To the design office,

We run the bomb disposal teams of a regional police authority. We want a tracked bomb disposal robot, so that nobody has to walk up to a suspect package. With the neighbouring forces that share our tender, we expect to take about 100 a year.

It travels in a van locker of 950 x 650 x 550 mm, aerials fitted. Two people lift it out, so it may weigh 37 kg at most, and any one handle must bear 400 N.

On site it must drive at 1.5 m/s or more and climb building stairs of up to 35 degrees. It must lift 6 kg at 1.25 m straight ahead of its arm's first joint, and 16 kg at up to 0.5 m. It must grasp objects up to 150 mm wide. It must also do fine work on objects up to 50 mm and 3 kg, without driving back for another tool. The operator must see ahead, behind and at the jaws.

If somebody presses stop, or the power or the radio link fails, it must stop and the arm must hold its load where it is.

It must work for four hours on a 24 V battery supply, and charge without the batteries being taken out. It works in rain and dust, so we ask for IP65. It also carries our detectors. These need a flat space of 250 x 250 mm and up to three M12 five-pole sockets, each giving 12 V and 0.5 A.

As we buy by public tender, each figure must be open to an acceptance test. Our own workshops do the repairs, so bearings, seals and screws must be standard sizes that any dealer stocks.

**Design reasoning**

**The load cases that size everything**

1. **The stretched arm.** At full stretch, with the jaws open, the main jaws' tips stand 1.39 m from the shoulder. I estimate the arm and head at 10.6 kg and the rest at 27.5 kg. The shoulder then carries 82 N m for the 6 kg load, 10 for the upper arm, 21 for the forearm and 52 for the head: 165 N m.

2. **The climb.** On 35 degree stairs, 38 kg pulls back with 374 x sin 35 = 215 N.

**Footing that folds away**

3. **Two tracks with one pair of front flippers.** The axles stand 655 mm apart, and the flippers add 312 mm of footing. A fixed track with the same footing would be 655 + 312 + 150 = 1,117 mm long and would miss the locker. A second pair at the rear would add about 3 kg, which the mass limit does not allow.

4. **The flippers are also the arm's outrigger.** The stretched, loaded arm tips the robot about its front axle with 159 N m. The hull holds against it with 270 N x 0.3 m = 81 N m, if its centre of gravity lies 300 mm behind that axle. The flippers must supply the other 78 N m, and their drive is rated at 105.

5. **A slip clutch in the flipper drive.** A fall onto a flipper would otherwise load the worm teeth without limit. Two greased cones of 10 degrees, pressed with 4.7 kN, slip at 2 x 0.1 x 4,700 x 0.022 / sin 10 = 119, or about 120 N m.

6. **A motor for each rear wheel, inside the hull.** Each gives 13 N m at a pitch radius of 69.5 mm, so both pull with 374 N against the 215 needed. 4,800 rpm through 19 to 1 gives 1.84 m/s. A sprung jockey takes up the belt's slack.

**A sealed hull with an open back**

7. **Screwed plates of 6061-T6.** The side plates are 10 mm thick, to take M4 threads in their edges and seats for the axles, and are pocketed to a skin of 1.6 mm. A welded sheet box would need these seats added and machined after welding.

8. **The bay.** The detectors lie between two bulkheads, in a bay of 332 x 282 mm, which drains round the edge of its floor and through holes in the hull's. The sockets, stop button and charge socket face it. Motor and aerial cables pass under its floor.

9. **Batteries inside the track loops.** This space is otherwise empty, and the mass stays low. Each pack holds 265 Wh and plugs into the side plate.

**Joint motors that fit inside a 44 mm tube**

10. **One worm stage for five axes.** A one-start worm turns a phosphor bronze wheel of 27 teeth, and its 32 mm motor lies in the arm tube or, for turret and flippers, in the hull. A coaxial gear motor at each joint would stand out sideways and widen the folded arm. The lead angle is 8.1 degrees and running friction of 0.09 on 20 degree flanks holds only 5.5, so the motors' brakes keep the pose.

11. **A planetary stage at the shoulder only.** The worm alone would ask 165 / (27 x 0.59) = 10.4 N m of a motor; the strongest that fits gives 6.7. Six planets add 3.2 to 1 at 93%.

| Axis | Needed | Available |
|---|---|---|
| Shoulder | 3.5 N m at the motor; 4.3 from rest | 4.2; 5.7 peak |
| Elbow, 6 kg | 74 N m | 105 |
| Elbow, 16 kg at 0.5 m, upper arm upright, forearm and head in line | 99 N m | 105 |
| Head pitch, 16 kg | 160 N x 0.255 m = 41 N m | 62 |
| Turret, loaded arm on a 10 degree slope | 165 x sin 10 = 29 N m | 62 |
| Roll, 16 kg held 60 mm off centre | 9.6 N m | 10 |

12. **Tubes of 44 x 2 mm.** Their section modulus is 2,650 mm³, so 165 N m gives 62 MPa. The turret turns on a 50 x 80 x 13 crossed roller bearing, which takes the arm's moment in one row.

**Two grippers on one head**

13. **One gripper at each end of the head.** Turning the head brings the other one to the work. A tool changer would need a magazine and a trip back to it. The main jaws open to 179 mm and the small ones to 56 mm.

14. **A worm between two wheels in each gripper.** It moves both jaws together. The main jaws press with 35 / (2 x 0.086) = 203 N each, so 160 N hangs only if the rubber's friction exceeds 0.4. Parallel links keep the pads square. Ball thrust bearings at both ends of the worm keep its thrust off the gearhead.

**Cables and the stop**

15. **One flat loom, 2.4 x 11 mm,** runs through the turret and the hollow joint shafts, so no arm cable can snag outside. A slip ring feeds the rolling gripper. Stop, or a lost link, opens both battery relays and the brakes fall in. Controllers, radio and video stay on.

**Making 100 a year**

- Hull plates, gear cases, joint housings, palms and fingers are milled. Their pockets have round corners for the cutter.
- The deck is sand-cast in A356, then milled at its seats. Cut from solid it would start as a 9.6 kg block. Its walls have draft.
- Axles, pins, rollers and axle housings are turned.
- Track wheels (400 a year) and drive sprockets (200) are moulded in PA6, with 0.8 degrees of draft and cored teeth. Bonded metal hubs take the drive.
- Flipper frames and wheels are printed in PA12 powder. The frame's ribs and skids would need a costly mould at 200 a year.
- Belts are rubber moulded round wound aramid cord, which keeps their pitch.
- The joints' worms, sun and planets are case-hardened steel; the ring is broached 42CrMo4.
- Motors, bearings, seals, cameras, radio, packs and track drives are bought.

**Assembly and service**

1. Build each side plate with its track motor, and the right one with the flipper gear case. Fit the flipper drive and join the plates; the tail goes in last, over the motors.
2. Build the electronics on the belly plate and close the hull from below. Fit the roller rails.
3. Build the turret into the deck and screw the deck on.
4. Fit the inner half of each tensioner. Lay both wheels into the slack belt and push them onto their axles together. Close the tensioners, then add flippers and battery boxes.
5. Build each arm joint with its motor and board plugged up in the open, then slide it into its tube. It comes out the same way for repair.
6. Bolt on upper arm, forearm and head, fit the aerials and set the encoders' zero.

**Check against the brief**

- Locker: met, at most about 860 x 552 x 490 mm, with the flippers folded back and the jaws shut.
- Mass of 37 kg: missed. I estimate 38.1 kg. At least 1.1 kg must come out of the milled hull plates and joint housings, whose strength must then be worked out again. The model that follows doesn't have this yet, and it holds up its release. The first robot must be weighed.
- Handle, 400 N: to be tested. At mid-grip, the more loaded of its two M5 screws takes 400 x 67 / 16 + 200 = 1.9 kN.
- Speed: met by calculation, 1.84 m/s.
- Stairs: pull is met; grip and balance are to be tested.
- 6 kg at 1.25 m ahead: met by calculation, with the flippers down.
- 16 kg at 0.5 m: met by calculation, with a limit in the controller. The joints hold it with the forearm and head in line, as long as the elbow isn't behind the shoulder. With the head hanging from a level forearm, the elbow would need about 108 N m against its rated 105. With this load the controller therefore keeps the elbow at least 100 mm ahead of the shoulder, which takes off 160 N x 0.1 m = 16 N m and leaves 92. The grip is to be tested.
- Objects of 150 and 50 mm: met, 179 and 56 mm. Holding 3 kg is to be tested: the small jaws press with 70 N each, which needs friction of 0.21.
- Stopping and holding without power: to be tested. Tracks, flippers, turret, shoulder, elbow, head pitch and jaws rely on their motors' brakes, whose torque the suppliers must state. Roll has spur gears that run back, so it relies on the brake of its small gear motor alone. This must hold 9.6 x 17 / 53 = 3.1 N m at the motor's output shaft, and is ordered for 3.4.
- View: met ahead, behind and at both pairs of jaws, with six cameras. The zoom and chin cameras look away from the small jaws, and the hull's are fixed and can't follow these, so the gripper block has a camera of its own. It lies 31 mm below the grip and sees the tips, 187 mm ahead, 9 degrees off its axis. Its picture goes through the zoom camera, which has an input for it.
- Four hours: to be tested. 530 Wh allows 132 W on average.
- 24 V supply and charging in place: met. Both packs are of 25.2 V, and the charge socket in the bay feeds them where they sit.
- IP65: to be tested.
- Detectors: met. The bay's 332 x 282 mm takes the 250 x 250, and the three sockets need 3 x 0.5 = 1.5 A of the 2 A that they share.
- Standard bearings, seals and screws: missed for a few. All are catalogue sizes, but not every dealer stocks the turret's crossed roller bearing or the 4 mm wide seals of shoulder and wrist. A set of these comes with each robot as spares. Would the buyer accept that?
- Acceptance tests: each figure above can be measured on a finished robot. The procedures are still to be written, and the four hours need a duty cycle from the buyer.

Weak spots that stay open, to be settled before release:

- With the turret turned aside, the loaded, level arm tips with 131 N m against 56. The controller shortens the reach there, and straight ahead while the flippers are up. This limit must be proved with the load on.
- The track motor's size is calculated, and its supplier must confirm it.
- The bronze wheels' life under full load needs a test.

design.py (build123d, millimetres) builds the pieces and their assembly, and ends with product, the parts list, where each made piece names the folder of its shop programs. Its other words: bodies: what moves as one, the first standing still; joins: how the copies of a body hold; joints: a tree, each at 0 in the pose drawn; loops: pins that close a linkage; couples: gears, screws, belts and cables; rolls: how it runs on the floor; springs: their two ends; cables: drawn only; order: each copy with the way it comes from, and how far; show: about six seconds of the product at work; along: threaded on before the wire is fixed; yearly: how many are made in a year; spec: the ratings, loads, sizes and flows of such a product; drives: what moves each axis; tools: tool points with their payload. Part 1 of 5:

FILE: design.py
import functools
from math import acos, asin, atan, atan2, cos, degrees, hypot, pi, radians, sin, sqrt, tan

from build123d import *


# ---- Tracks (x runs to the rear from the front axle, y to the robot's right)
AXLE_Z, WHEELBASE = 75, 655
WHEEL_R, WHEEL_TEETH, WHEEL_W = 68, 30, 48
TRACK_Y, TRACK_W, TRACK_TEETH = 182, 50, 120
TRACK_RIB, RIB_H, RIB_WAY = 6, 5.5, (8, 3)  # the guide rib and its groove in each roller
BELT_T, CLEAT_H, TOOTH_H = 3, 4, 3
CORD = 1.5  # the cords' line, on which belts and wheels have one pitch: 14.56 on the tracks, 11.73 on the flippers
CORD_T, NOSE_W = 0.5, 1.2  # the cords are wound taut on a nose between each two teeth of the mandrel
SPOKES, RIM_CELLS, MOULD_DRAFT, GROOVE_R = 18, 20, 0.8, WHEEL_R - RIB_H - 0.4
WHEEL_IN, WHEEL_OUT = TRACK_Y - WHEEL_W / 2, TRACK_Y + WHEEL_W / 2
RAIL_X, RAIL_OUT, RAIL_LOW, RAIL_TOP, RAIL_WALL = 324, 199, 13, 38.5, 165
ROLLER_D, END_ROLLER_D, ROLLER_PITCH, END_ROLLER_X, ROLLER_END, RAIL_SLIT_X = 26, 20, 69, 266, 210, 237
ROLLER_BEARINGS = {"688": 167, "685": 194}  # one to each side of the belt's middle
ROLLERS = [(k * ROLLER_PITCH, ROLLER_D) for k in range(-3, 4)] + [(s * END_ROLLER_X, END_ROLLER_D) for s in (-1, 1)]
RUN_Z = AXLE_Z - WHEEL_R + TOOTH_H  # tips of the lower run's teeth
RAIL_SCREWS = [k * ROLLER_PITCH / 2 for k in (-7, -3, 3, 7)]
PIVOT, ANCHOR_X, ANCHOR_Y = (376, 102), 32, 212.5  # tensioner
JOCKEY_D, JOCKEY, KNOB, SPRING_ROD = 18, (71, 29), (70, 47), (46, 20)
CHEEK_T, CHEEK_GAP, PIVOT_D = 3, 54, 14

# ---- Flippers
FLIPPER_L, FLIPPER_Y, FLIPPER_W, FLIPPER_TEETH, FLIPPER_DOWN = 312.5, 246, 40, 76, 6
SPROCKET_R, TIP_R, TIP_TEETH, SPROCKET_W, FRAME_T = 54.5, 26.5, 15, 16, 10
SPROCKET_IN = FLIPPER_Y - 6 - SPROCKET_W
FRAME_ROOT, FRAME_NECK, FRAME_END, FRAME_W, SKID_ROUND = -45, -56, -228, 34, 5
SLIDE_BOLTS, JACK_BOSS, JACK_NUT = [(-220, 9), (-220, -9)], (-212, -205), -209
SLIDE_PINS, FORK_ROOT, SLIDE_OUT, SLIDE_IN = (-227, -272), -288, 5, 3  # the jack screw has 6 to go before its head seats
FLIPPER_SHAFT_END, FLIPPER_GEAR_Y, FLIPPER_PCD = 265.5, 107, 48
FLIPPER_HEX, FLIPPER_HEX_Y = 21.5, 218  # the shaft's ends drive the hubs, at 49 MPa when the clutch slips
SHAFT_FLATS, SHAFT_FLATS_Y, FLAT_RUN_OUT = FLIPPER_HEX - 0.08, FLIPPER_HEX_Y + 1, 5  # the shaft's flats slide into the hubs, and run out in a radius
HUB_DOG_Y, HUB_DOG_W, HUB_DOG_D, HUB_DOGS, HUB_RING_T = (238, 248), 9, 60, 6, 3  # the hub's dogs drive the frame, at 9 MPa

# ---- Hull
NOSE_X, TAIL_X, HULL_Y, WALL = -52, 692, 151, 10
FLOOR_Z, FLOOR_T, HULL_TOP, TAIL_TOP, BAY_Z, BAY_T = 28, 1.2, 116, 103, 44, 1.2
INNER_Y = HULL_Y - WALL
SKIN, REBATE = 1.6, 6  # what the plates' pockets leave, and the rear cover's ledge
SEAT_Y = HULL_Y - 2  # floor of the axle housings' recesses
DECK_END, DECK_Z, DECK_TOP, COVER_X, COVER_BEVEL, GASKET = 258, 117, 155, 590, 2, 1
GASKET_FREE = 1.2  # of 40 Shore A; the screws draw it down by a sixth
FOAM_FREE = 1.5  # closed-cell EPDM under the two thin covers, drawn down by a third
DECK_X, DECK_L = (NOSE_X + DECK_END) / 2, DECK_END - NOSE_X
LEDGE_Z, NICHE, PORT_Z, LAMP_Y = 124, 9.5, 138, 87
NOSE_CHIN, TAIL_CHIN = 22, 28
RIB_X, RIB_PITCH = 408, 59
CROSS_SCREWS = {"nose": [(-46, 62), (-46, 104)], "front": [(253, 38), (253, 110)], "rear": [(594, 50), (594, 92)], "tail": [(686, 97), (663, 38)]}
EDGE_Y = HULL_Y - WALL / 2
BELLY_X, BELLY_Z, BELLY_SKIN, BELLY_RIB, BELLY_TOP, NOSE_FOOT = -22, 25, 2, 2.5, 35, -12  # the ribbed plate under the electronics
BELLY_RIBS_X, BELLY_RIBS_Y = (20, 48, 89, 130, 171, 212), (0, 40, 78, 122)
BELLY_SCREWS = {"nose": [(NOSE_FOOT - 5, y) for y in (-70, 0, 70)], "front": [(253, y) for y in (-115, -50, 50, 115)], "sides": [(x, s * EDGE_Y) for x in (-15, 42, 151) for s in (-1, 1)]}
FLOOR_SCREWS = {"front": [(263.5, y) for y in (-133, 0, 133)], "rear": [(594, -50), (594, 50)], "tail": [(659, -50), (659, 50)], "sides": [(618, -EDGE_Y), (618, EDGE_Y)]}
DECK_RIBS_Y = (-40, -20, 20, 40)  # beside the middle rib, from the turret's boss to the cross rib behind it
DECK_SCREWS = (15, 215)
DECK_NOSE_HOLES = [(NOSE_X + 5, s * 118) for s in (-1, 1)]
DECK_REAR_HOLES = [(DECK_END - WALL / 2, s * 85) for s in (-1, 1)]
DECK_HOLES = [(x, s * EDGE_Y) for x in DECK_SCREWS for s in (-1, 1)] + DECK_NOSE_HOLES + DECK_REAR_HOLES
BAY_SCREWS = [(x, y) for x in (DECK_END + 5, COVER_X - 5) for y in (-120, 120)]
COVER_ROWS = [[(x, y) for y in (-122, -85, 0, 85, 122)] for x in (COVER_X + 4, TAIL_X - 6)]
COVER_SCREWS, COVER_LIP = sum(COVER_ROWS, []), 3
MOTOR_DUCT, CAMERA_DUCT, COAX_DUCT, DUCT_Z, BAY_RIB_Y, BAY_LUG_Y = 20, 70, 85, 35, 50, 110  # under the bay floor
DUCTS = {6: (-MOTOR_DUCT, MOTOR_DUCT), 2.5: (-COAX_DUCT, CAMERA_DUCT, COAX_DUCT)}
DUCT_Y, BAY_RIB_L = sum(DUCTS.values(), ()), COVER_X - DECK_END - 2
SOCKET_Y, CHARGE_Y, STOP_Y, POWER_Y, SOCKET_Z = (0, 50, 100), -28, -65, -105, 100
TAIL_CAMERA = (57, 85)
BOX_X, BOX_L, BOX_Z, BOX_H, BOX_OUT = 217, 224, 74, 56, 215
BOX_EAR, BOX_WALL, EAR_SPAN, FLANGE_H = 13, 1.6, 238, 60
BOX_ROOM = (BOX_L - 4, BOX_H - 4, 10.5)
CELLS_U, CELLS, PACK_NOSE = 26, (164, 50, 68), 48  # 21 cells of 18.4 x 65.2 stand across the pack, in three staggered rows at a pitch of 22
EAR_SCREWS = [(BOX_X + a * EAR_SPAN / 2, BOX_Z + b * 20) for a in (-1, 1) for b in (-1, 1)]
BATTERY_PLUG, PLUG_SEAT_Y, PACK_LIFT = (135, 74), 147, 5.4
XT60, XT60_NOSE, XT60_EARS = (15.8, 8.2), 16, [(-12.5, 0), (12.5, 0)]  # XT60E panel plug
ANTENNA_X, ANTENNA_Y, ANTENNA_Z, ANTENNA_L = 705, 112, 105, 385
N_THREAD, N_PITCH, N_FLANGE = 15.875, 25.4 / 24, 25.4  # N socket: 5/8-24 UNEF, on the square flange of four holes
N_HOLES = [(a * 9.13, b * 9.13) for a in (-1, 1) for b in (-1, 1)]
MOUNT_Z, MOUNT_SCREWS, COAX_Z, COAX_WAY = 78, (-6, 6), 93, 10
HANDLE_X, HANDLE_L, HANDLE_Y, HANDLE_Z, HANDLE_D = 49, 134, 154, 201, 23
BRACKET_X, BRACKET_Y, BRACKET_Z, BRACKET_SPAN, BRACKET_OUT = 62, 143, 146, 16, 151
FRONT_PCD, REAR_PCD, TRACK_MOTOR_PCD = 63, 57, 42
TRACK_MOTOR_L, TRACK_GEAR_L, ROTOR_D, ROTOR_L = 139, 60, 63, 42  # gear, then brake and encoder, then an outer-rotor motor at 9 kPa in its air gap
TAIL_RECESS, ROTOR_ROOM = 3, INNER_Y - TRACK_MOTOR_L + ROTOR_L + 1
TRAY_X, TRAY_Z, TRAY_T = 130, 38, 3  # electronics tray
TRAY_FEET = [(a * 82, b * 122) for a in (-1, 1) for b in (-1, 1)]
MAIN_BOARD, MAIN_AT, MAIN_LIFT = (160, 110), (5, 0), 6
MAIN_HOLES = [(x, b * 50) for x in (-75, 0, 75) for b in (-1, 1)]
SERVO_AT, SERVO_SPAN, RADIO_AT, RADIO_SPAN = [(40, -88), (40, 88)], 76, (-48, -86), 74
SERVO_H, RADIO_H = 22, 24
RESISTOR_AT, RESISTOR_L, RESISTOR_H, RESISTOR_PIN = (-48, 72), 50, 16, 34  # brake resistor
RESISTOR_HOLES = [(s * 39.7 / 2, s * 21.4 / 2) for s in (-1, 1)]  # the pattern of aluminium-housed resistors of 50 W
TRUNK_D, TRUNK_BORE, PLUG_WAY = 2.4, 15, 17  # the trunk is a flat loom 11 wide, and its plugs pass these bores
DRIVE_BOARD, DRIVE_HOLES, BRIDGE_AT, BOARD_T, HOLDER_X = (62, 26), [(-27, 0), (27, 0)], (-3.5, 3), 1.6, 34.5
DRIVE_PLUGS = {"near bus": (-16.2, -6.5), "far bus": (16.2, -6.5), "motor": (-17, 6.5), "halls": (15, 9.5), "encoder": (25, 9.5)}
MAIN_PLUGS = {**{f"{side} {name}": (x, s * 47) for side, s in (("left", -1), ("right", 1)) for name, x in (("lamp", -62), ("battery", -32), ("track", 26), ("CAN", 61))},
              "arm": (47, 0), "turret": (47, -16), "flippers": (47, 16), "stop": (74, -27.5), "socket 1": (74, -10), "socket 2": (74, 10), "socket 3": (74, 30), "radio": (-74, -26), "power": (-74, 26), "charge": (-74, 0),
              "brake resistor": (29, 37)}

# ---- Arm
TURRET_X, SHOULDER_Z, UPPER_ARM, FOREARM = 36, 231, 628, 512
UPPER_Y, FOREARM_Y, HEAD_Y, HEAD_DROP = 62, 115, 13, 23
TURRET_POSE, SHOULDER_POSE, ELBOW_POSE, PITCH_POSE = -1.5, 2, 8.7, -0.3
COLUMN_W, COLUMN_TOP, TUBE_D, TUBE_BORE, DRUM_D = 50, 281, 44, 40, 88
COLUMN_STEP, COLUMN_HEAD, FOOT_TOP, FOOT_BLEND, HATCH_Z = 235, 23, 158.5, 6.1, 256
COLUMN_CORNER, HATCH, HATCH_AT = (COLUMN_W - 3) / sqrt(2), (36, 32, 6.5), (-3.5, 2)
DRUM_FACE, DRUM_BOSS, DRUM_RIM, CAP_TOP, FLANGE_FACE = -23, -30, 30.5, 34, -37  # along a joint's axis, from its worm
FLANGE_PCD, FLANGE_WALL, PILOT_D, PLUG_D, DOWEL_D, COLUMN_BORE = 35, 10, 22, 44, 6, 29
WORM_M, WORM_D, GEAR_TEETH, GEAR_D, GEAR_FACE, GEAR_W, GEAR_HEX = 2.5, 17.5, 27, 73.7, 14, 20, 21.5  # worm stage of all five large joints
CENTRES, CHAMBER_D, RECESS_D = (WORM_D + WORM_M * GEAR_TEETH) / 2, 74.8, DRUM_D - 4
THROAT = 1.5  # a wheel's throat, in pitch radii of its worm; the surplus keeps the load off the teeth's ends
LOBE_END, LOBE_ROUND, SOCKET_END, SLEEVE_END, SLEEVE_PINS = -40, 12, 76, 110, (47, 59)
LAND, LAND_AT, LAND_H = (67, 28), (6.5, 29), 0.6  # the raised land along each side of a drum's socket
WORM_TIP, WORM_NECK, WORM_HALF, WORM_END, MOTOR_FACE, CASE_BACK = -33.5, -23.3, 14, 36, 41, -36
WORM_COLLAR, WORM_HEX, WORM_SOCKET, CHIP_ROOM = 27, 7, 10, 3  # the motor drives the worm by a hexagon, at 116 MPa under its highest peak
SHIM_T, DOG_W, DOG_H, BOARD_DROP, SHELF_W, HEAT_PAD = 0.5, 8, 4, 9, 13, (12, 9, 0.4)
LONG_MOTOR, SHORT_MOTOR, MOTOR_PCD = 130, 100, 26
CABLE_R, CABLE_ANGLE, GROOVE_FLOOR, GROOVE_SPAN = 17.3, 45, 18.6, 44  # the trunk's way past worm and motor
CARRIER_Z, CARRIER_TOP, CARRIER_R, CARRIER_ANGLES = 17, 23.5, 39.6, (30, 150, 198, 246, 294, 342)
CAP_SEAL_Z, CAP_SCREW_Z, CAP_ANGLES = 24.1, 27.7, (0, 180, 270)
READER_SCREWS = [(-7, -28), (7, -28)]
TURRET_GEAR_Z, TURRET_SEAT_Z, TURRET_BOSS_Z, CASE_SEAL = 111, 132, 138, (20, 35, 7)
SEAL_RING_Z, CLAMP_GAP, CRUSH = 145.5, 0.2, 0.03  # the screws draw on both rings of the turret's bearing
TURRET_EARS = [(-53, -6), (-27, -46), (27, -46), (53, -6), (-22, 72), (22, 72)]
FLIPPER_EARS, LID_SCREWS = [(-28, 32), (28, 32), (44, -4), (30, -32)], [(-29, 31), (29, 31), (0, -41.5)]
CONE_SMALL, CONE_ANGLE, CLUTCH_SLEEVE, CLUTCH_KEY_Z, SPRING_STACK, LID_BEARING_Z, LID_T = 43, 10, 35, -5, 6.2, 14, 2.5  # the flippers' slip clutch
CLUTCH_KEY, CLUTCH_KEYSEAT, CLUTCH_KEYWAY = (8, 5, 36), 9.4, 14.5
ROOT_NECK, ROOT_END, CASE_BLOCK, TURRET_BLOCK, CASE_END, TURRET_PCD = 48, 82, 40, 43, 65, 38
SUN_TEETH, PLANET_TEETH, PLANETS, PLANET_PIN, TOOTH_THIN = 30, 18, 6, 8, 0.05  # the shoulder's last stage, of module 1
RING_TEETH, PLANET_R = SUN_TEETH + 2 * PLANET_TEETH, (SUN_TEETH + PLANET_TEETH) / 2
SUN_RATIO, RING_BORE = 1 + RING_TEETH / SUN_TEETH, RING_TEETH - 1.6
PLANET_Z, PLANET_TOP, RING_TOP, SUN_TOP, CARRIER_SEAT = -20, -8, -10.5, 7.6, (-32, -25)
CARRIER_BORE = 57.99  # a light fit, for the thin outer ring of a 6809
RING_LOBES, RING_LOBE_D, RING_LOBE_R = (6, 174, 222, 270, 318), 14, 34
RING_FLAT = (36.5, 132)  # radius and angle of the flat that passes the worm's far bearing
SHOULDER_FACE, SHOULDER_BOSS, SHOULDER_PAD, SHOULDER_SEAL = -27, -33, (56, 56, 12), (45, 52, 4)

# ---- Head (x to the rear from its middle)
HEAD_L, HEAD_W, HEAD_H, HEAD_WALL, END_SEAT = 144, 100, 78, 3, 3
WINDOW = (64, 28, 6)
HEAD_CORNERS = [(a * 45, b * 34) for a in (-1, 1) for b in (-1, 1)]
HEAD_BOLTS = [(x, z) for x in (-24, 24) for z in (-2, 11)]
PANEL_T, PANEL_SCREWS = 2.5, [(x, z) for x in (-54, -18, 18, 54) for z in (-35, 35)]
PANEL_PADS = [(x, z) for x in (-45, 0, 45) for z in (-26, 26)]
ZOOM_X, ZOOM_Y, ZOOM_W, ZOOM_TOP, LENS_Z = (-44, 66), -10, 50, 100, 69
ZOOM_LEAD = 45
HOOD_SCREWS, ZOOM_SCREWS = [(x, ZOOM_Y + y) for x in (-40, 61) for y in (-14, 14)], [(-15, ZOOM_Y), (15, ZOOM_Y)]
CHIN_X, CHIN_L, CHIN_W, CHIN_LOW, CHIN_LENS_Z = 4, 118, 76, -73, -56
CHIN_SCREWS, CHIN_BOARDS = [(CHIN_X + a * 54, b * 33) for a in (-1, 1) for b in (-1, 1)], (-18, 10, 38)
ROLL_TEETH, PINION_TEETH, PINION_ANGLE = 53, 17, 213
ROLL_CENTRES = (ROLL_TEETH + PINION_TEETH) / 2
ROLL_POSTS, ROLL_PLATE, RING_EARS = [(-39, 10), (39, 10), (39, -10)], -31, [(0, 28), (0, -28)]
SPINDLE_FACE, SMALL_MOTOR, SMALL_MOTOR_PCD, SMALL_HEX, WORM_REACH = 17.5, 88, 17, 5, 31
ROLL_BEARINGS, ROLL_READER, READER_WAY = (0.5, -14), Rot(0, 0, 225) * Pos(0, -5), (-32, 1)
COLLAR_D, COLLAR_END, COLLAR_SLITS = 44, 61, [22.5 + 45 * k for k in range(8)]
BOOM_D, BOOM_X, LID_X, BLOCK_X, BLOCK_END = 33, 97, 242, 246, 282
BLOCK_W, BLOCK_H, BLOCK_DROP, LID_BLEND, BLOCK_LENS_Z = 72, 86, 14, 9, -31
BLOCK_SCREWS = [(-25, 20), (25, 20), (-28, -23), (28, -23), (0, -50)]

# ---- Grippers (x out of the palm's back face, y across)
JAW_WORM_D, PALM_H, PALM_SLOT, LINK_H, LINK_W, EAR_T = 12, 28, 12, 38, 12, 4.8
JAW_M, JAW_SHAFT_D, JAW_FLAT, JAW_HUB, PALM_BACK, THRUST_X, BRIDGE = 1.5, 10, 3.5, 17, 7.5, 12.5, (17.5, 22.5)
JAW_WORM_END, BACK_THRUST_X, JAW_SOCKET, JAW_END_PLAY, SEAT_D, SEAT_T = -24, -20, 7.5, 0.05, 22, 4  # the second thrust bearing takes the opening jaws
MAIN_TEETH, MAIN_PIVOT, MAIN_GUIDE, MAIN_LINK, MAIN_POSE, FINGER_L = 24, (28, 24), (-16, 25), 86, 54, 86
SMALL_TEETH, SMALL_PIVOT, SMALL_GUIDE, SMALL_LINK, SMALL_FINGER_L = 18, (24, 19.5), (27.5, -14), 64, 100
SMALL_HEEL, SMALL_PAD_T, TOE_IN = 34, 2, 0.6  # the tips meet first, and the pads lie flat once the pins' play is taken up
MAIN_PALM_SCREWS = [(a * 24, b * 10) for a in (-1, 1) for b in (-1, 1)]
SMALL_PALM_SCREWS = [(a * 16, b * 10) for a in (-1, 1) for b in (-1, 1)]
FINGER_H, FINGER_T, PAD_X, PAD_T = 33, 5, 8, 3
PAD_SCREWS = [(x, z) for x in (15, 46, 77) for z in (-11, 11)]
TOOL_SCREWS = [(x, z) for x in (26, 35, 57, 66) for z in (-11, 11)]

# ---- Threads and ways
PITCH = {2: 0.4, 2.5: 0.45, 3: 0.5, 4: 0.7, 5: 0.8, 6: 1, 8: 1.25}
TIGHT = 0.02  # a bearing's seat, N7
HEX_PLAY = 0.12  # of a broached hexagon on a gear motor's shaft
CLEAR = {2: 2.4, 2.5: 2.9, 3: 3.4, 4: 4.5, 5: 5.5, 6: 6.6, 8: 9}
X, Y, Z = Vector(1, 0, 0), Vector(0, 1, 0), Vector(0, 0, 1)
UP, CUT, SIDES = (Align.CENTER, Align.CENTER, Align.MIN), Mode.SUBTRACT, (-1, 1)


# ---- Features

def polar(r, angle):
    return r * cos(radians(angle)), r * sin(radians(angle))


def circle_of(pcd, count, z, start=0):
    return [(*polar(pcd / 2, start + 360 * k / count), z) for k in range(count)]


def side_view(y):
    """The plane at y, sketched in x and z; it extrudes toward -y."""
    return Plane.XZ.offset(-y)


def boss(d, places, way, length, mode=Mode.ADD):
    with Locations(*[Plane(p, z_dir=way) for p in places]):
        Cylinder(d / 2, length, align=UP, mode=mode)


def drilled(d, places, way, depth):
    boss(d, places, way, depth, CUT)


def chamfered(d, places, way, depth, mouth=0.5):
    """A bore with a 90 degree lead-in."""
    with BuildPart() as tool:
        Cylinder(d / 2, depth, align=UP)
        Cone(d / 2 + mouth, d / 2 - 0.2, mouth + 0.2, align=UP)
    with Locations(*[Plane(p, z_dir=way) for p in places]):
        add(tool.part, mode=CUT)


def countersunk(m, places, way, depth):
    """A clearance hole for an ISO 10642 head."""
    chamfered(CLEAR[m], places, way, depth, 1.12 * m - CLEAR[m] / 2)


def counterbored(m, places, way, depth, sink):
    drilled(CLEAR[m], places, way, depth)
    drilled(1.5 * m + 1.5, places, way, sink)


def tapped(m, places, way, depth):
    """A blind thread, with its core hole two pitches deeper."""
    drilled(m, places, way, depth)
    drilled(m - PITCH[m], places, way, depth + 2 * PITCH[m])


def block(xs, ys, zs, mode=Mode.ADD):
    with Locations((sum(xs) / 2, sum(ys) / 2, sum(zs) / 2)):
        Box(*(abs(b - a) for a, b in (xs, ys, zs)), mode=mode)


def pad(plane, centres, w, h, r, depth, mode=Mode.ADD):
    """Rectangles with round corners, raised from a plane."""
    with BuildSketch(plane) as sketch:
        with Locations(*centres):
            RectangleRounded(w, h, r)
    extrude(sketch.sketch, depth, mode=mode)


def pocket(plane, centres, w, h, r, depth):
    pad(plane, centres, w, h, r, depth, CUT)


def outline(*points, mode=Mode.ADD):
    area = sum(a[0] * b[1] - a[1] * b[0] for a, b in zip(points, points[1:] + points[:1]))
    return Polygon(*(points if area > 0 else points[::-1]), align=None, mode=mode)


def bar(a, b, width):
    """A round-ended bar from a to b, in a sketch."""
    SlotCenterPoint(((a[0] + b[0]) / 2, (a[1] + b[1]) / 2), b, width)


def corners(sketch):
    """The sharp inside corners of a sketch."""
    face, out = sketch.sketch_local.face(), []
    for v in face.vertices():
        a, b = [e.tangent_at(t) * (1 - 2 * t) for e in face.edges() for t in (0, 1) if (e.position_at(t) - Vector(v)).length < 1e-4][:2]
        if a.dot(b) > -0.999 and not face.is_inside(Vector(v) + (a + b).normalized() * 0.2):
            out.append(v)
    return out


def eased(profile, size=0.3):
    """A lathe profile of (diameter, z), counter-clockwise, as (radius, z) with its square outside corners chamfered."""
    points, out = [Vector(d / 2, z) for d, z in profile], []
    for a, b, c in zip(points[-1:] + points, points, points[1:] + points[:1]):
        u, v = (b - a).normalized(), (c - b).normalized()
        square = u.cross(v).Z > 0.99 and b.X > 0 and min((b - a).length, (c - b).length) > 3 * size > 0
        out += [b - u * size, b + v * size] if square else [b]
    return [(p.X, p.Y) for p in out]


def turned(profile, mode=Mode.ADD, ease=0.3):
    with BuildSketch(Plane.XZ) as sketch:
        outline(*eased(profile, ease * (mode != CUT)))
    revolve(sketch.sketch, Axis.Z, mode=mode)


def sleeve(bore, outside, z0, z1):
    return [(bore, z0), (outside, z0), (outside, z1), (bore, z1)]


def groove(outside, floor, z, width):
    return [(outside, z - width / 2), (floor, z - width / 2), (floor, z + width / 2), (outside, z + width / 2)]


def turned_piece(profile):
    with BuildPart() as piece:
        turned(profile)
    return piece.part


def tube(bore, outside, length):
    with BuildPart() as piece:
        Cylinder(outside / 2, length, align=UP)
        Hole(bore / 2)
    return piece.part


def keyseat(floor, z, length, width):
    """A DIN 6885 seat on the +x side of a shaft."""
    with BuildSketch(Plane.YZ.offset(floor)) as sketch:
        with Locations((0, z)):
            SlotOverall(length, width, rotation=90)
    extrude(sketch.sketch, width, mode=CUT)


def keyway(top, width, z0, z1):
    block((0, top), (-width / 2, width / 2), (z0, z1), CUT)


def flatted(d, flat, z0, z1, turn=0, count=1):
    """A bore with one flat, which lies toward +x, or with two."""
    with BuildSketch(Plane.XY.offset(z0)) as sketch:
        Circle(d / 2)
        with PolarLocations(flat + d / 2, count, turn):
            Rectangle(d, d, mode=CUT)
    extrude(sketch.sketch, z1 - z0, mode=CUT)


def hex_bore(across, z0, z1):
    """A broached hexagon, with a corner on +x."""
    with BuildSketch(Plane.XY.offset(z0)) as sketch:
        RegularPolygon(across / 2, 6, major_radius=False)
    extrude(sketch.sketch, z1 - z0, mode=CUT)


def half_tooth(module, teeth, r, shift=0, thin=0.1):
    """Half the angle that an involute tooth of 20 degrees takes at the radius r; thin is its share of the backlash, in modules."""
    pitch = module * teeth / 2
    base = pitch * cos(radians(20))
    involute = lambda r: tan(acos(base / r)) - acos(base / r)
    return degrees((pi / 2 - thin + 2 * shift * tan(radians(20))) / teeth + involute(pitch) - involute(max(r, base)))


def tooth_outline(module, teeth, thin, root, tip):
    """Spur teeth between two radii, one of them on +x."""
    base, edges = module * teeth / 2 * cos(radians(20)), []
    half, low = functools.partial(half_tooth, module, teeth, thin=thin), max(base, root)
    for k in range(teeth):
        at = lambda r, angle: (*polar(r, 360 * k / teeth + angle), 0)
        for s in SIDES:
            edges.append(Edge.make_three_point_arc(*[at(r, s * half(r)) for r in (low, (low + tip) / 2, tip)]))
            if root < base:
                edges.append(Edge.make_line(at(root, s * half(low)), at(low, s * half(low))))
        edges.append(Edge.make_three_point_arc(*[at(tip, s * half(tip)) for s in (-1, 0, 1)]))
        edges.append(Edge.make_three_point_arc(*[at(root, a) for a in (half(low), 180 / teeth, 360 / teeth - half(low))]))
    return Wire(edges)


def gear(module, teeth, z0, z1, bore=0, thin=0.1):
    pitch = module * teeth / 2
    section = Face(tooth_outline(module, teeth, thin, pitch - 1.25 * module, pitch + module), [Wire.make_circle(bore / 2)] if bore else [])
    extrude(Pos(0, 0, z0) * section, z1 - z0, dir=Z)


def lead_angle(module, worm_d):
    return degrees(atan(module / worm_d))


def throat_rise(worm_d, z):
    """How much further out a worm wheel's flanks stand at z from its middle."""
    return z**2 / (THROAT * worm_d)


def throated_rim(module, teeth, worm_d, outside, face):
    """The rim of a worm wheel's blank, as part of a lathe profile."""
    half = [(round(min(module * (teeth + 2) + 2 * throat_rise(worm_d, z), outside), 1), z) for z in (face / 8, face / 4)] + [(outside, 0.3 * face), (outside, face / 2)]
    return [(d, -z) for d, z in half[::-1]] + [(module * (teeth + 2), 0)] + half


def throated_teeth(module, teeth, worm_d, outside, face):
    """Cuts gaps whose flanks wrap round the worm and follow its lead; a tooth stands on +x."""
    pitch, across, sections = module * teeth / 2, module / cos(radians(lead_angle(module, worm_d))), []
    for z in (k * (face + 0.6) / 6 for k in range(-3, 4)):
        rise, middle = throat_rise(worm_d, z), 180 / teeth + degrees(z * module / worm_d / pitch)
        root = pitch - 1.25 * module + 0.12 * rise**2 / module  # it runs almost straight under the hollow flanks
        radii, shift = [root + k * (outside / 2 + 0.6 - root) / 5 for k in range(6)], (pitch + rise) / across - teeth / 2
        left, right = ([Vector(*polar(r, middle + s * (180 / teeth - half_tooth(across, teeth, r, shift))), z) for r in radii] for s in SIDES)
        sections.append(Wire([Edge.make_spline(left), Edge.make_line(left[-1], right[-1]), Edge.make_spline(right[::-1]), Edge.make_line(right[0], left[0])]))
    with PolarLocations(0, teeth):
        add(Solid.make_loft(sections), mode=CUT)


def worm_thread(module, worm_d, turns):
    """A right-hand groove of 40 degrees that passes +x at z = 0."""
    lead, r = pi * module, worm_d / 2
    half = lambda h: lead / 4 + h * tan(radians(20))
    low, high = -1.2 * module, 1.2 * module
    with BuildSketch(Plane.XZ) as section:
        outline((r + low, -half(low)), (r + high, -half(high)), (r + high, half(high)), (r + low, half(low)))
    groove = Solid.sweep(section.sketch.face(), Wire([Edge.make_helix(lead, lead, r)]), is_frenet=True)
    for k in range(turns):
        add(Pos(0, 0, (k - turns / 2) * lead) * Rot(0, 0, 180 * turns) * groove, mode=CUT)


# ---- Hull

def side_plate(s):
    """The hull's wall on the side s, with its waffle of pockets."""
    out = lambda places, y=HULL_Y: [(x, s * y, z) for x, z in places]
    round_axle = lambda x, pcd, n, start=0: [(x + u, AXLE_Z + v) for u, v, _ in circle_of(pcd, n, 0, start)]
    inward, face, back, deep = -s * Y, side_view(s * HULL_Y), side_view(s * INNER_Y), s * (WALL - SKIN)
    with BuildPart() as plate:
        with BuildSketch(face) as shape:
            outline((NOSE_X, HULL_TOP), (NOSE_X, FLOOR_Z + NOSE_CHIN), (NOSE_X + NOSE_CHIN, FLOOR_Z), (TAIL_X - TAIL_CHIN, FLOOR_Z), (TAIL_X, FLOOR_Z + TAIL_CHIN), (TAIL_X, HULL_TOP))
            fillet(shape.vertices().sort_by_distance((TAIL_X, HULL_TOP, 0))[0], 12)
        extrude(amount=s * WALL)
        cells = [(RIB_X + (k + 0.5) * RIB_PITCH, z) for k in range(3) for z in (58, 94)] + [(RIB_X - RIB_PITCH / 2, 58)]
        pocket(face, cells, RIB_PITCH - 7, 31, 5.5, deep)
        pocket(face, [(BOX_X + CELLS_U, BOX_Z)], CELLS[0] + 4, *BOX_ROOM[1:], deep)  # the well for the cells, and the pockets inside
        for at, w, h in (((72.5, 76), 41, 70), ((129.5, 52.5), 53, 23), ((129.5, 97.5), 53, 27), ((610, 70), 17, 58)):
            pocket(back, [at], w, h, 5.5, -deep)
        pocket(back, [(129.5, 76)], 53, 70, 5.5, -s * (PLUG_SEAT_Y - INNER_Y))
        pocket(back, [(x, 36) for x in (326, 390, 464, 528)], 60, 8.6, 4.2, -deep)
        pocket(back, [(TAIL_X, HULL_TOP)], 2 * (TAIL_X - COVER_X + 5), 2 * (HULL_TOP - TAIL_TOP), 4.2, -s * REBATE)
        for x, flange, bore, pcd, start in ((0, 72, 42, FRONT_PCD, 0), (WHEELBASE, 66, 32, REAR_PCD, 45)):
            drilled(flange, out([(x, AXLE_Z)]), inward, HULL_Y - SEAT_Y)
            drilled(bore, out([(x, AXLE_Z)]), inward, WALL)
            drilled(3, out(round_axle(x, pcd, 4, start)), inward, WALL)
        counterbored(4, out(round_axle(WHEELBASE, TRACK_MOTOR_PCD, 4, 45), SEAT_Y), inward, WALL, 4.5)
        countersunk(4, out(sum(CROSS_SCREWS.values(), [])), inward, WALL)
        countersunk(4, out([PIVOT, (PIVOT[0] + ANCHOR_X, PIVOT[1])], INNER_Y), -inward, WALL)
        pocket(face, [BATTERY_PLUG], XT60[0] + 0.4, XT60[1] + 0.4, 2.2, s * WALL)
        drilled(2.5, out([(BATTERY_PLUG[0] + u, BATTERY_PLUG[1]) for u, _ in XT60_EARS]), inward, WALL)
        tapped(4, out(EAR_SCREWS), inward, 6.2)
        if s > 0:
            countersunk(5, out([(x, AXLE_Z + z) for x, z in FLIPPER_EARS]), inward, WALL)
        else:
            tapped(2, out([(x, AXLE_Z - z) for x, z in READER_SCREWS], INNER_Y), -inward, 4)
        tapped(4, [(x, s * EDGE_Y, HULL_TOP) for x in DECK_SCREWS], -Z, 9.5)
        tapped(4, [(x, s * EDGE_Y, FLOOR_Z) for x in [x for x, y in BELLY_SCREWS["sides"] + FLOOR_SCREWS["sides"] if y > 0] + [RAIL_X + u for u in RAIL_SCREWS]], Z, 9)
    return plate.part


def make_left_side_plate():
    return side_plate(-1)


def make_right_side_plate():
    return side_plate(1)


def cross_member(name, section):
    """A plate between the side plates, tapped for them and for the floor."""
    with BuildSketch(Plane.XZ) as sketch:
        outline(*section)
    extrude(sketch.sketch, INNER_Y, both=True)
    for s in SIDES:
        tapped(4, [(x, s * INNER_Y, z) for x, z in CROSS_SCREWS[name]], -s * Y, 11.5)
    tapped(4, [(x, y, FLOOR_Z) for x, y in BELLY_SCREWS.get(name, []) + FLOOR_SCREWS.get(name, [])], Z, 8.2)


def chin_pockets(x, way, spans):
    """Steps behind a chin that rises from x at 45 degrees."""
    for rise in (0, 6, 12, 18):
        for a, b in spans:
            pocket(Plane.YZ.offset(x + way * rise), [((a + b) / 2, FLOOR_Z + 18 + rise)], b - a, 30, 5.5, -way * 30)


def make_nose_plate():
    back = NOSE_X + 12
    with BuildPart() as nose:
        lip = [(NOSE_X + NOSE_CHIN + FLOOR_Z - BELLY_Z, BELLY_Z), (BELLY_X, BELLY_Z), (BELLY_X, FLOOR_Z)]  # shields the belly plate's edge
        cross_member("nose", [(NOSE_X, HULL_TOP), (NOSE_X, FLOOR_Z + NOSE_CHIN), *lip, (NOSE_FOOT, FLOOR_Z), (NOSE_FOOT, 40), (-33, 40), (-33, 52), (back, 52), (back, HULL_TOP)])
        pocket(Plane.YZ.offset(NOSE_X), [(y, z) for y in (-94, 0, 94) for z in (71, 100)], 88, 23, 3.5, 1.5)
        pocket(Plane.YZ.offset(back), [(0, 82)], 222, 54, 8.5, -8.5)
        pocket(Plane.YZ.offset(back), [(0, 77)], 250, 44, 8.5, -8.5)
        chin_pockets(NOSE_X + NOSE_CHIN, -1, [(-126, -75), (-65, -5), (5, 65), (75, 126)])
        pocket(Plane.YZ.offset(NOSE_FOOT), [(s * 115, FLOOR_Z + 18) for s in SIDES], 80, 30, 5.5, -8)  # room for the flippers' gear case
        tapped(4, [(x, y, HULL_TOP) for x, y in DECK_NOSE_HOLES], -Z, 9.5)
    return nose.part


def make_front_bulkhead():
    front = DECK_END - WALL
    with BuildPart() as wall:
        cross_member("front", [(front, HULL_TOP), (front, FLOOR_Z), (DECK_END + 10, FLOOR_Z), (DECK_END + 10, BAY_Z), (DECK_END, BAY_Z), (DECK_END, HULL_TOP)])
        inside, deep = Plane.YZ.offset(front), WALL - SKIN  # pockets
        pocket(inside, [(0, 66)], 250, 46, 5.5, deep)
        pocket(inside, [(0, 72)], 272, 34, 5.5, deep)
        pocket(inside, [(25, 90)], 30, 42, 5.5, deep)
        pocket(inside, [(-46, 90), (68, 90), (118, 90), (-36, 53), (0, 53), (36, 53), (-66, 53), (-101, 53), (101, 53)], 15, 42, 5.5, deep)
        for s in SIDES:
            block((DECK_END, DECK_END + 10), (s * 5, s * BAY_LUG_Y), (FLOOR_Z, BAY_Z), CUT)
        drilled(12, [(DECK_END, y, SOCKET_Z) for y in (*SOCKET_Y, CHARGE_Y)], -X, WALL)  # M12 x 1
        drilled(16, [(DECK_END, y, SOCKET_Z) for y in (STOP_Y, POWER_Y)], -X, WALL)  # M16 x 1
        drilled(10, [(front, y, DUCT_Z) for y in DUCT_Y], X, 20)
        tapped(3, [(x, y, BAY_Z) for x, y in BAY_SCREWS[:2]], -Z, 8)
        tapped(4, [(x, y, HULL_TOP) for x, y in DECK_REAR_HOLES], -Z, 9.5)
    return wall.part


def make_rear_bulkhead():
    back = COVER_X + 8
    with BuildPart() as wall:
        cross_member("rear", [(back, TAIL_TOP), (back, FLOOR_Z), (COVER_X - 10, FLOOR_Z), (COVER_X - 10, BAY_Z), (COVER_X, BAY_Z), (COVER_X, TAIL_TOP)])
        pocket(Plane.YZ.offset(COVER_X), [(y, 69) for y in (-85, 0, 85)], 82, 44, 5.5, back - COVER_X - SKIN)
        block((COVER_X - 10, COVER_X), (-BAY_LUG_Y, BAY_LUG_Y), (FLOOR_Z, BAY_Z), CUT)
        drilled(10, [(back, y, DUCT_Z) for y in DUCT_Y], -X, 18)
        tapped(3, [(x, y, BAY_Z) for x, y in BAY_SCREWS[2:]], -Z, 8)
        tapped(3, [(x, y, TAIL_TOP) for x, y in COVER_ROWS[0]], -Z, 7)
    return wall.part


def make_tail_plate():
    front = TAIL_X - WALL
    with BuildPart() as tail:
        cross_member("tail", [(TAIL_X, TAIL_TOP), (TAIL_X, FLOOR_Z + TAIL_CHIN), (TAIL_X - TAIL_CHIN, FLOOR_Z), (654, FLOOR_Z), (654, 45), (674, 45), (674, 55), (front, 55), (front, TAIL_TOP)])
        pocket(Plane.YZ.offset(TAIL_X), [(-22, 77)], 120, 28, 5.5, -TAIL_RECESS)
        chin_pockets(TAIL_X - TAIL_CHIN, 1, [(-126, -56), (-ROTOR_ROOM, ROTOR_ROOM), (56, 126)])
        pocket(Plane.YZ.offset(front), [(ROTOR_ROOM - 70, AXLE_Z)], 140, 38, 5.5, WALL - TAIL_RECESS - SKIN)
        pocket(Plane.YZ.offset(front), [(84, 75.5)], 27, 35, 5.5, WALL - SKIN)
        drilled(20, [(TAIL_X, *TAIL_CAMERA)], -X, WALL)  # M20 x 1
        countersunk(4, [(front, s * ANTENNA_Y + u, MOUNT_Z) for s in SIDES for u in MOUNT_SCREWS], X, WALL)
        drilled(COAX_WAY, [(front, s * ANTENNA_Y, COAX_Z) for s in SIDES], X, WALL)
        tapped(3, [(x, y, TAIL_TOP) for x, y in COVER_ROWS[1]], -Z, 6)
    return tail.part


def make_belly_plate():
    """A waffle on a flange. Grounded on a stone at twice the robot's weight, ribs and skin bear 170 MPa at most."""
    flange, skin, rim = Plane.XY.offset(FLOOR_Z), Plane.XY.offset(BELLY_Z + BELLY_SKIN), INNER_Y - 0.3
    xs, ys = (NOSE_FOOT, *BELLY_RIBS_X, DECK_END - WALL), (*BELLY_RIBS_Y, rim - BELLY_RIB / 2)
    with BuildPart() as belly:
        block((BELLY_X + 0.2, DECK_END), (-HULL_Y, HULL_Y), (BELLY_Z, FLOOR_Z))
        block((xs[0] + 4, xs[-1] - 4), (-rim, rim), (FLOOR_Z, BELLY_TOP))
        with BuildSketch(skin):
            for x0, x1 in zip(xs, xs[1:]):
                lines = ys if x0 > xs[0] else (*ys[:-2], ys[-1])  # the first row leaves room for the flippers' gear case
                for y0, y1 in zip(lines, lines[1:]):
                    with Locations(*[((x0 + x1) / 2, s * (y0 + y1) / 2) for s in SIDES]):
                        RectangleRounded(x1 - x0 - BELLY_RIB, y1 - y0 - BELLY_RIB, 6.5)
        extrude(amount=BELLY_TOP, mode=CUT)
        pocket(flange, [(-10, s * INNER_Y) for s in SIDES], 44, 20, 6.5, BELLY_TOP)
        feet = [(TRAY_X + x, y, TRAY_Z) for x, y in TRAY_FEET]
        boss(8.6, feet, -Z, TRAY_Z - BELLY_TOP)
        tapped(4, feet, -Z, 6.5)
        lugs = [(x, y) for x, y in rail_lugs() if x < DECK_END]
        pocket(Plane.XY.offset(BELLY_Z), [(x, y + 5 * (y > 0) - 5 * (y < 0)) for x, y in lugs], 38, 23, 6.5, FLOOR_Z - FLOOR_T - BELLY_Z)
        drilled(CLEAR[4], [(x, y, FLOOR_Z) for x, y in lugs], -Z, FLOOR_T)
        countersunk(4, [(x, y, BELLY_Z) for x, y in sum(BELLY_SCREWS.values(), [])], Z, FLOOR_Z - BELLY_Z)
    return belly.part


def rail_lugs():
    return [(RAIL_X + u, s * EDGE_Y) for u in RAIL_SCREWS for s in SIDES]


def make_floor():
    with BuildPart() as floor:
        block((DECK_END + 0.2, TAIL_X - TAIL_CHIN), (-HULL_Y, HULL_Y), (0, FLOOR_T))
        drilled(CLEAR[4], sum(FLOOR_SCREWS.values(), []) + [(x, y) for x, y in rail_lugs() if x > DECK_END], Z, FLOOR_T)
        drilled(8, [(COVER_X - 20, y) for y in (-100, 0, 100)], Z, FLOOR_T)  # the open bay drains here
    return floor.part


def make_bay_floor():
    with BuildPart() as floor:
        pad(Plane.XY, [((DECK_END + COVER_X) / 2, 0)], COVER_X - DECK_END - 1, 2 * INNER_Y - 1, 2, BAY_T)
        drilled(CLEAR[3], BAY_SCREWS, Z, BAY_T)
    return floor.part


def make_bay_rib():
    side = BAY_Z - FLOOR_Z
    with BuildPart() as rib:
        Box(BAY_RIB_L, side, side)
        Box(BAY_RIB_L, side - 2, side - 2, mode=CUT)
    return rib.part


def make_tray():
    with BuildPart() as tray:
        pad(Plane.XY, [(0, 0)], 180, 260, 6, TRAY_T)
        pocket(Plane.XY, [(0, 0)], 160, 88, 6, TRAY_T)
        pocket(Plane.XY, [RADIO_AT], 60, 56, 6, TRAY_T)
        pocket(Plane.XY, [(RESISTOR_AT[0], RESISTOR_AT[1] + 30)], 60, 24, 6, TRAY_T)
        drilled(CLEAR[4], TRAY_FEET, Z, TRAY_T)
        drilled(3, module_screws() + [(MAIN_AT[0] + x, MAIN_AT[1] + y) for x, y in MAIN_HOLES], Z, TRAY_T)
    return tray.part


def module_screws():
    ears = [(x + s * span / 2, y) for (x, y), span in (*((at, SERVO_SPAN) for at in SERVO_AT), (RADIO_AT, RADIO_SPAN)) for s in SIDES]
    return ears + [(RESISTOR_AT[0] + x, RESISTOR_AT[1] + y) for x, y in RESISTOR_HOLES]


def drafted(rows, mode=Mode.ADD):
    """A body through rectangles (x, y, z, length, width, corner radius)."""
    faces = []
    for x, y, z, w, h, r in rows:
        with BuildSketch(Plane((x, y, z))) as section:
            RectangleRounded(w, h, r)
        faces.append(section.sketch.face())
    loft(faces, ruled=True, mode=mode)


@functools.cache
def deck_casting(stock=0):
    """The deck as it leaves the sand; stock is what the mill takes off its underside."""
    level = lambda z, inset, r: (DECK_X, 0, z, DECK_L - 2 * inset, 2 * (HULL_Y - inset), r)
    ends = [(x, y, 2 * NICHE, w) for x in (NOSE_X, DECK_END) for y, w in ((-LAMP_Y, 80), (0, 66), (LAMP_Y, 80))]
    flanks = [(x, s * HULL_Y, w, 2 * NICHE) for s in SIDES for x, w in ((0, 66), (118, 72), (202, 76))]
    ceiling = DECK_TOP - 4
    with BuildPart() as deck:
        drafted([level(DECK_Z - stock, -stock / 19, 14), level(136, 1, 13), level(150, 7, 9), level(DECK_TOP, 13, 6)])
        for x, y, w, h in ends + flanks:
            drafted([(x, y, LEDGE_Z, w, h, 3), (x, y, DECK_TOP, w + 2, h + 2, 4)], CUT)
        drafted([level(DECK_Z - 3, 14, 8), level(ceiling, 15.5, 6.5)], CUT)
        for x, y, w, h in ((140, 0, 130, 5), *((100, y, 100, 5) for y in DECK_RIBS_Y), (TURRET_X, 0, 5, 276), (150, 0, 5, 276)):  # ribs
            drafted([(x, y, 140, w, h, 1), (x, y, ceiling + 1, w + 1, h + 1, 1.5)])
        for s in SIDES:
            drafted([(BRACKET_X, s * 136, 140, 28, 10, 2), (BRACKET_X, s * 136, ceiling + 1, 29, 11, 2.5)])
            drafted([(NOSE_X + NICHE, s * 21, LEDGE_Z - 1, 8, 5, 1.5), (NOSE_X + NICHE + 1, s * 21, ceiling, 4, 4, 1)])  # beside the camera
        with Locations((TURRET_X, 0, ceiling - 2)):  # the top is thicker round the turret
            Cone(68, 71, 3, align=UP)
        low = TURRET_BOSS_Z - stock
        for (x, y), r in (((0, 0), 48), *((ear, 8) for ear in TURRET_EARS)):
            with Locations((TURRET_X + x, -y, low)):
                Cone(r, r + 0.6, ceiling + 1 - low, align=UP)
    return deck.part


def make_deck():
    with BuildPart() as deck:
        add(deck_casting())
        drilled(70, [(TURRET_X, 0, DECK_TOP)], -Z, 20)
        chamfered(72, [(TURRET_X, 0, DECK_TOP)], -Z, 8)  # DIN 3760 seal seat, inside the full depth of metal that holds the bearing down
        chamfered(80, [(TURRET_X, 0, TURRET_BOSS_Z)], Z, TURRET_SEAT_Z + SLEW_B + SHIM_T - CRUSH - TURRET_BOSS_Z)
        tapped(6, [(TURRET_X + x, -y, TURRET_BOSS_Z) for x, y in TURRET_EARS], Z, 11)
        drilled(CLEAR[4], [(x, y, LEDGE_Z) for x, y in DECK_HOLES], -Z, LEDGE_Z - DECK_Z)
        drilled(20, [(NOSE_X, 0, PORT_Z)], X, 17)  # M20 x 1
        drilled(20, [(DECK_END, 0, PORT_Z)], -X, 17)
        drilled(12, [(NOSE_X, s * LAMP_Y, PORT_Z) for s in SIDES], X, 17)  # M12 x 1
        drilled(19, [(NOSE_X, s * LAMP_Y, PORT_Z) for s in SIDES], X, NICHE + 1)
        for s in SIDES:
            pocket(side_view(s * BRACKET_Y), [(BRACKET_X, BRACKET_Z + 7)], 29, 30, 3.5, -s * 10)
            drilled(5, [(BRACKET_X + u * BRACKET_SPAN / 2, s * BRACKET_Y, BRACKET_Z) for u in SIDES], -s * Y, 14)
    return deck.part


def make_deck_gasket():
    with BuildPart() as gasket:
        pad(Plane.XY, [(DECK_X, 0)], DECK_L, 2 * HULL_Y, 14, GASKET_FREE)
        pocket(Plane.XY, [(DECK_X, 0)], DECK_L - 2 * WALL, 2 * INNER_Y, 4, GASKET_FREE)
        drilled(CLEAR[4], DECK_HOLES, Z, GASKET_FREE)
    return gasket.part


COVER_MID, COVER_L, COVER_W, COVER_T = [((COVER_X + TAIL_X) / 2, 0)], TAIL_X - COVER_X, 2 * (INNER_Y + REBATE) - 0.6, 6

def make_rear_cover():
    with BuildPart() as cover:
        pad(Plane.XY, [(COVER_MID[0][0] - COVER_LIP / 2, 0)], COVER_L + COVER_LIP, COVER_W, 5, COVER_T)
        chamfer(cover.edges().group_by(Axis.Z)[-1], COVER_BEVEL)
        pocket(Plane.XY.offset(COVER_T), [(COVER_X - COVER_LIP - 3, 0)], 12, 14, 3.2, -COVER_BEVEL - 0.5)
        pocket(Plane.XY, COVER_MID, COVER_L - 22, COVER_W - 14, 8.5, COVER_T - SKIN)
        countersunk(3, [(x, y, COVER_T) for x, y in COVER_SCREWS], -Z, COVER_T)
    return cover.part


def make_cover_gasket():
    with BuildPart() as gasket:
        pad(Plane.XY, COVER_MID, COVER_L, COVER_W, 2, FOAM_FREE)  # its ends lie in the side plates' rebates
        pocket(Plane.XY, COVER_MID, COVER_L - 22, COVER_W - 12, 4, FOAM_FREE)
        drilled(CLEAR[3], COVER_SCREWS, Z, FOAM_FREE)
    return gasket.part


def make_battery_box():
    """Its open side looks at the hull, which lies on z = 0."""
    with BuildPart() as box:
        pad(Plane.XY.offset(GASKET), [(0, 0)], BOX_L, BOX_H, 2, BOX_OUT - HULL_Y - GASKET)
        pad(Plane.XY.offset(GASKET), [(0, 0)], BOX_L + 2 * BOX_EAR, FLANGE_H, 2, 4)
        pocket(Plane.XY, [(0, 0)], *BOX_ROOM, BOX_OUT - HULL_Y - BOX_WALL)
        drilled(CLEAR[4], [(x - BOX_X, z - BOX_Z, GASKET) for x, z in EAR_SCREWS], Z, 4)
    return box.part


def make_box_gasket():
    with BuildPart() as gasket:
        pad(Plane.XY, [(0, 0)], BOX_L + 2 * BOX_EAR, FLANGE_H, 2, GASKET_FREE)
        pocket(Plane.XY, [(0, 0)], *BOX_ROOM, GASKET_FREE)
        drilled(CLEAR[4], [(x - BOX_X, z - BOX_Z) for x, z in EAR_SCREWS], Z, GASKET_FREE)
    return gasket.part


def make_antenna_mount():
    """On the tail, with the antenna's axis on z; the socket's lead passes with its SMA plug."""
    front = TAIL_X - ANTENNA_X
    with BuildPart() as mount:
        block((front, -front), (front, -front), (MOUNT_Z - 6, ANTENNA_Z))
        fillet(mount.edges().filter_by(Axis.Z).group_by(Axis.X)[-1], 3)
        drilled(18, [(0, 0, ANTENNA_Z)], -Z, 22)
        drilled(COAX_WAY, [(front, 0, COAX_Z)], X, 8)
        tapped(3, [(x, y, ANTENNA_Z) for x, y in N_HOLES], -Z, 7)
        tapped(4, [(front, u, MOUNT_Z) for u in MOUNT_SCREWS], X, 11.5)
    return mount.part


HANDLE = sleeve(13, HANDLE_D, 0, HANDLE_L)


def make_handle():
    return turned_piece(HANDLE)


def make_handle_bracket():
    with BuildPart() as bracket:
        with BuildSketch(Plane.YZ) as crank:
            outline((BRACKET_Y, 139), (BRACKET_OUT, 139), (BRACKET_OUT, 171), (HANDLE_Y + 4, 182), (HANDLE_Y + 4, 194), (HANDLE_Y - 4, 194), (HANDLE_Y - 4, 185), (BRACKET_Y, 174))
            fillet(crank.vertices().filter_by_position(Axis.Y, 170, 186), 6)
            with Locations((HANDLE_Y, HANDLE_Z)):
                Circle(HANDLE_D / 2, mode=CUT)
        extrude(amount=13, both=True)
        pocket(side_view(BRACKET_Y), [(0, 166)], 13, 26, 4.5, -25)
        drilled(CLEAR[5], [(u * BRACKET_SPAN / 2, BRACKET_Y, BRACKET_Z) for u in SIDES], Y, BRACKET_OUT - BRACKET_Y)
    return bracket.part


# ---- Running gear

def make_roller_rail():
    """The right one; turned end for end it is the left one. It is open below, so that grit falls out."""
    half = [(END_ROLLER_X + 8, RAIL_LOW), (END_ROLLER_X + 8, 23), (END_ROLLER_X - 12, 43), (222, 43), (222, RAIL_TOP)]
    below, front, deep = Plane.XY.offset(RAIL_LOW), side_view(RAIL_OUT), RAIL_TOP - RAIL_LOW - 2
    with BuildPart() as rail:
        with BuildSketch(front):
            outline(*half, *[(-x, z) for x, z in half[::-1]])
        extrude(amount=RAIL_OUT - HULL_Y)
        for u in RAIL_SCREWS:  # lugs under the floor
            block((u - 12, u + 12), (INNER_Y - 1, HULL_Y), (RAIL_LOW, FLOOR_Z - FLOOR_T))
        pocket(below, [(0, 181)], 506, 32, 6.5, deep)
        pocket(below, [((k + 0.5) * ROLLER_PITCH, 176.5) for k in range(-3, 3)], ROLLER_PITCH - 16, 41, 6.5, deep)
        pocket(below, [(s * 238.5, 176.5) for s in SIDES], 29, 41, 6.5, deep + 4.5)
        for x, d in ROLLERS:
            drilled(d + 2, [(x, RAIL_OUT, RUN_Z + d / 2)], -Y, RAIL_OUT - RAIL_WALL)
        drilled(8, [(x, HULL_Y, RUN_Z + d / 2) for x, d in ROLLERS], Y, RAIL_WALL - HULL_Y)
        pocket(front, [(s * RAIL_SLIT_X, RAIL_LOW) for s in SIDES], 6.4, 22, 3.1, 3)
        drilled(5, [(s * RAIL_SLIT_X, RAIL_OUT, 31) for s in SIDES], -Y, 3)
        counterbored(4, [(u, EDGE_Y, RAIL_LOW) for u in RAIL_SCREWS], Z, FLOOR_Z - RAIL_LOW, 6)
    return rail.part


def rib_groove(d, z):
    return groove(d, d - 2 * RIB_WAY[1], z, RIB_WAY[0])


def roller(d):
    """Drawn along z, at its distance from the robot's middle; it is pressed onto two bearings."""
    near, far = (y + 5 for y in ROLLER_BEARINGS.values())
    return [(15.9, RAIL_WALL + 1), (d, RAIL_WALL + 1), *rib_groove(d, TRACK_Y), (d, ROLLER_END), (0, ROLLER_END), (0, ROLLER_END - 3), (9, ROLLER_END - 3), (9, far),
            (10.9, far), (10.9, far - 6), (11.3, far - 7), (11.3, near), (15.9, near)]


ROLLER, END_ROLLER = roller(ROLLER_D), roller(END_ROLLER_D)
ROLLER_PIN = [(0, HULL_Y + 1), (8.04, HULL_Y + 1), (8.04, RAIL_WALL), (10, RAIL_WALL), (10, ROLLER_BEARINGS["688"]), (8.005, ROLLER_BEARINGS["688"]), (8.005, 173), (6.6, 176),
              (6.6, ROLLER_BEARINGS["685"]), (5.005, ROLLER_BEARINGS["685"]), (5.005, 200), (0, 200)]  # its bearing seats are k5


def make_roller():
    return turned_piece(ROLLER)


def make_end_roller():
    return turned_piece(END_ROLLER)


def make_roller_pin():
    return turned_piece(ROLLER_PIN)


def belt_stations(r0, r1, span, count, start):
    """Places on a belt's inner face, evenly spaced along its cords, from the wheel r0 at the origin to r1 at -span; x points outward. The first lies at the angle start."""
    r0, r1, lean = r0 + CORD, r1 + CORD, degrees(asin((r0 - r1) / span))
    run, near, far = span * cos(radians(lean)), r0 * radians(90 + lean), r1 * radians(180 - 2 * lean)
    whole, out = 2 * near + 2 * run + far, []
    for k in range(count):
        s = (r0 * radians(start) + whole * k / count) % whole
        side, s = (1, s) if s < whole / 2 else (-1, whole - s)
        if s < near + run:
            out.append(Rot(0, 0, side * degrees(min(s, near) / r0)) * Pos(r0 - CORD, side * max(s - near, 0)))
        else:
            out.append(Pos(-span, 0) * Rot(0, 0, side * (90 + lean + degrees((s - near - run) / r1))) * Pos(r1 - CORD, 0))
    return out


def belt_loop(r0, r1, span, grow, mode=Mode.ADD):
    angle = 90 + degrees(asin((r0 - r1) / span))
    (a, b), (c, d) = polar(r0 + grow, angle), polar(r1 + grow, angle)
    with BuildLine() as line:
        ThreePointArc((a, -b), (r0 + grow, 0), (a, b))
        Line((a, b), (c - span, d))
        ThreePointArc((c - span, d), (-span - r1 - grow, 0), (c - span, -d))
        Line((c - span, -d), (a, -b))
    make_face(line.edges(), mode=mode)
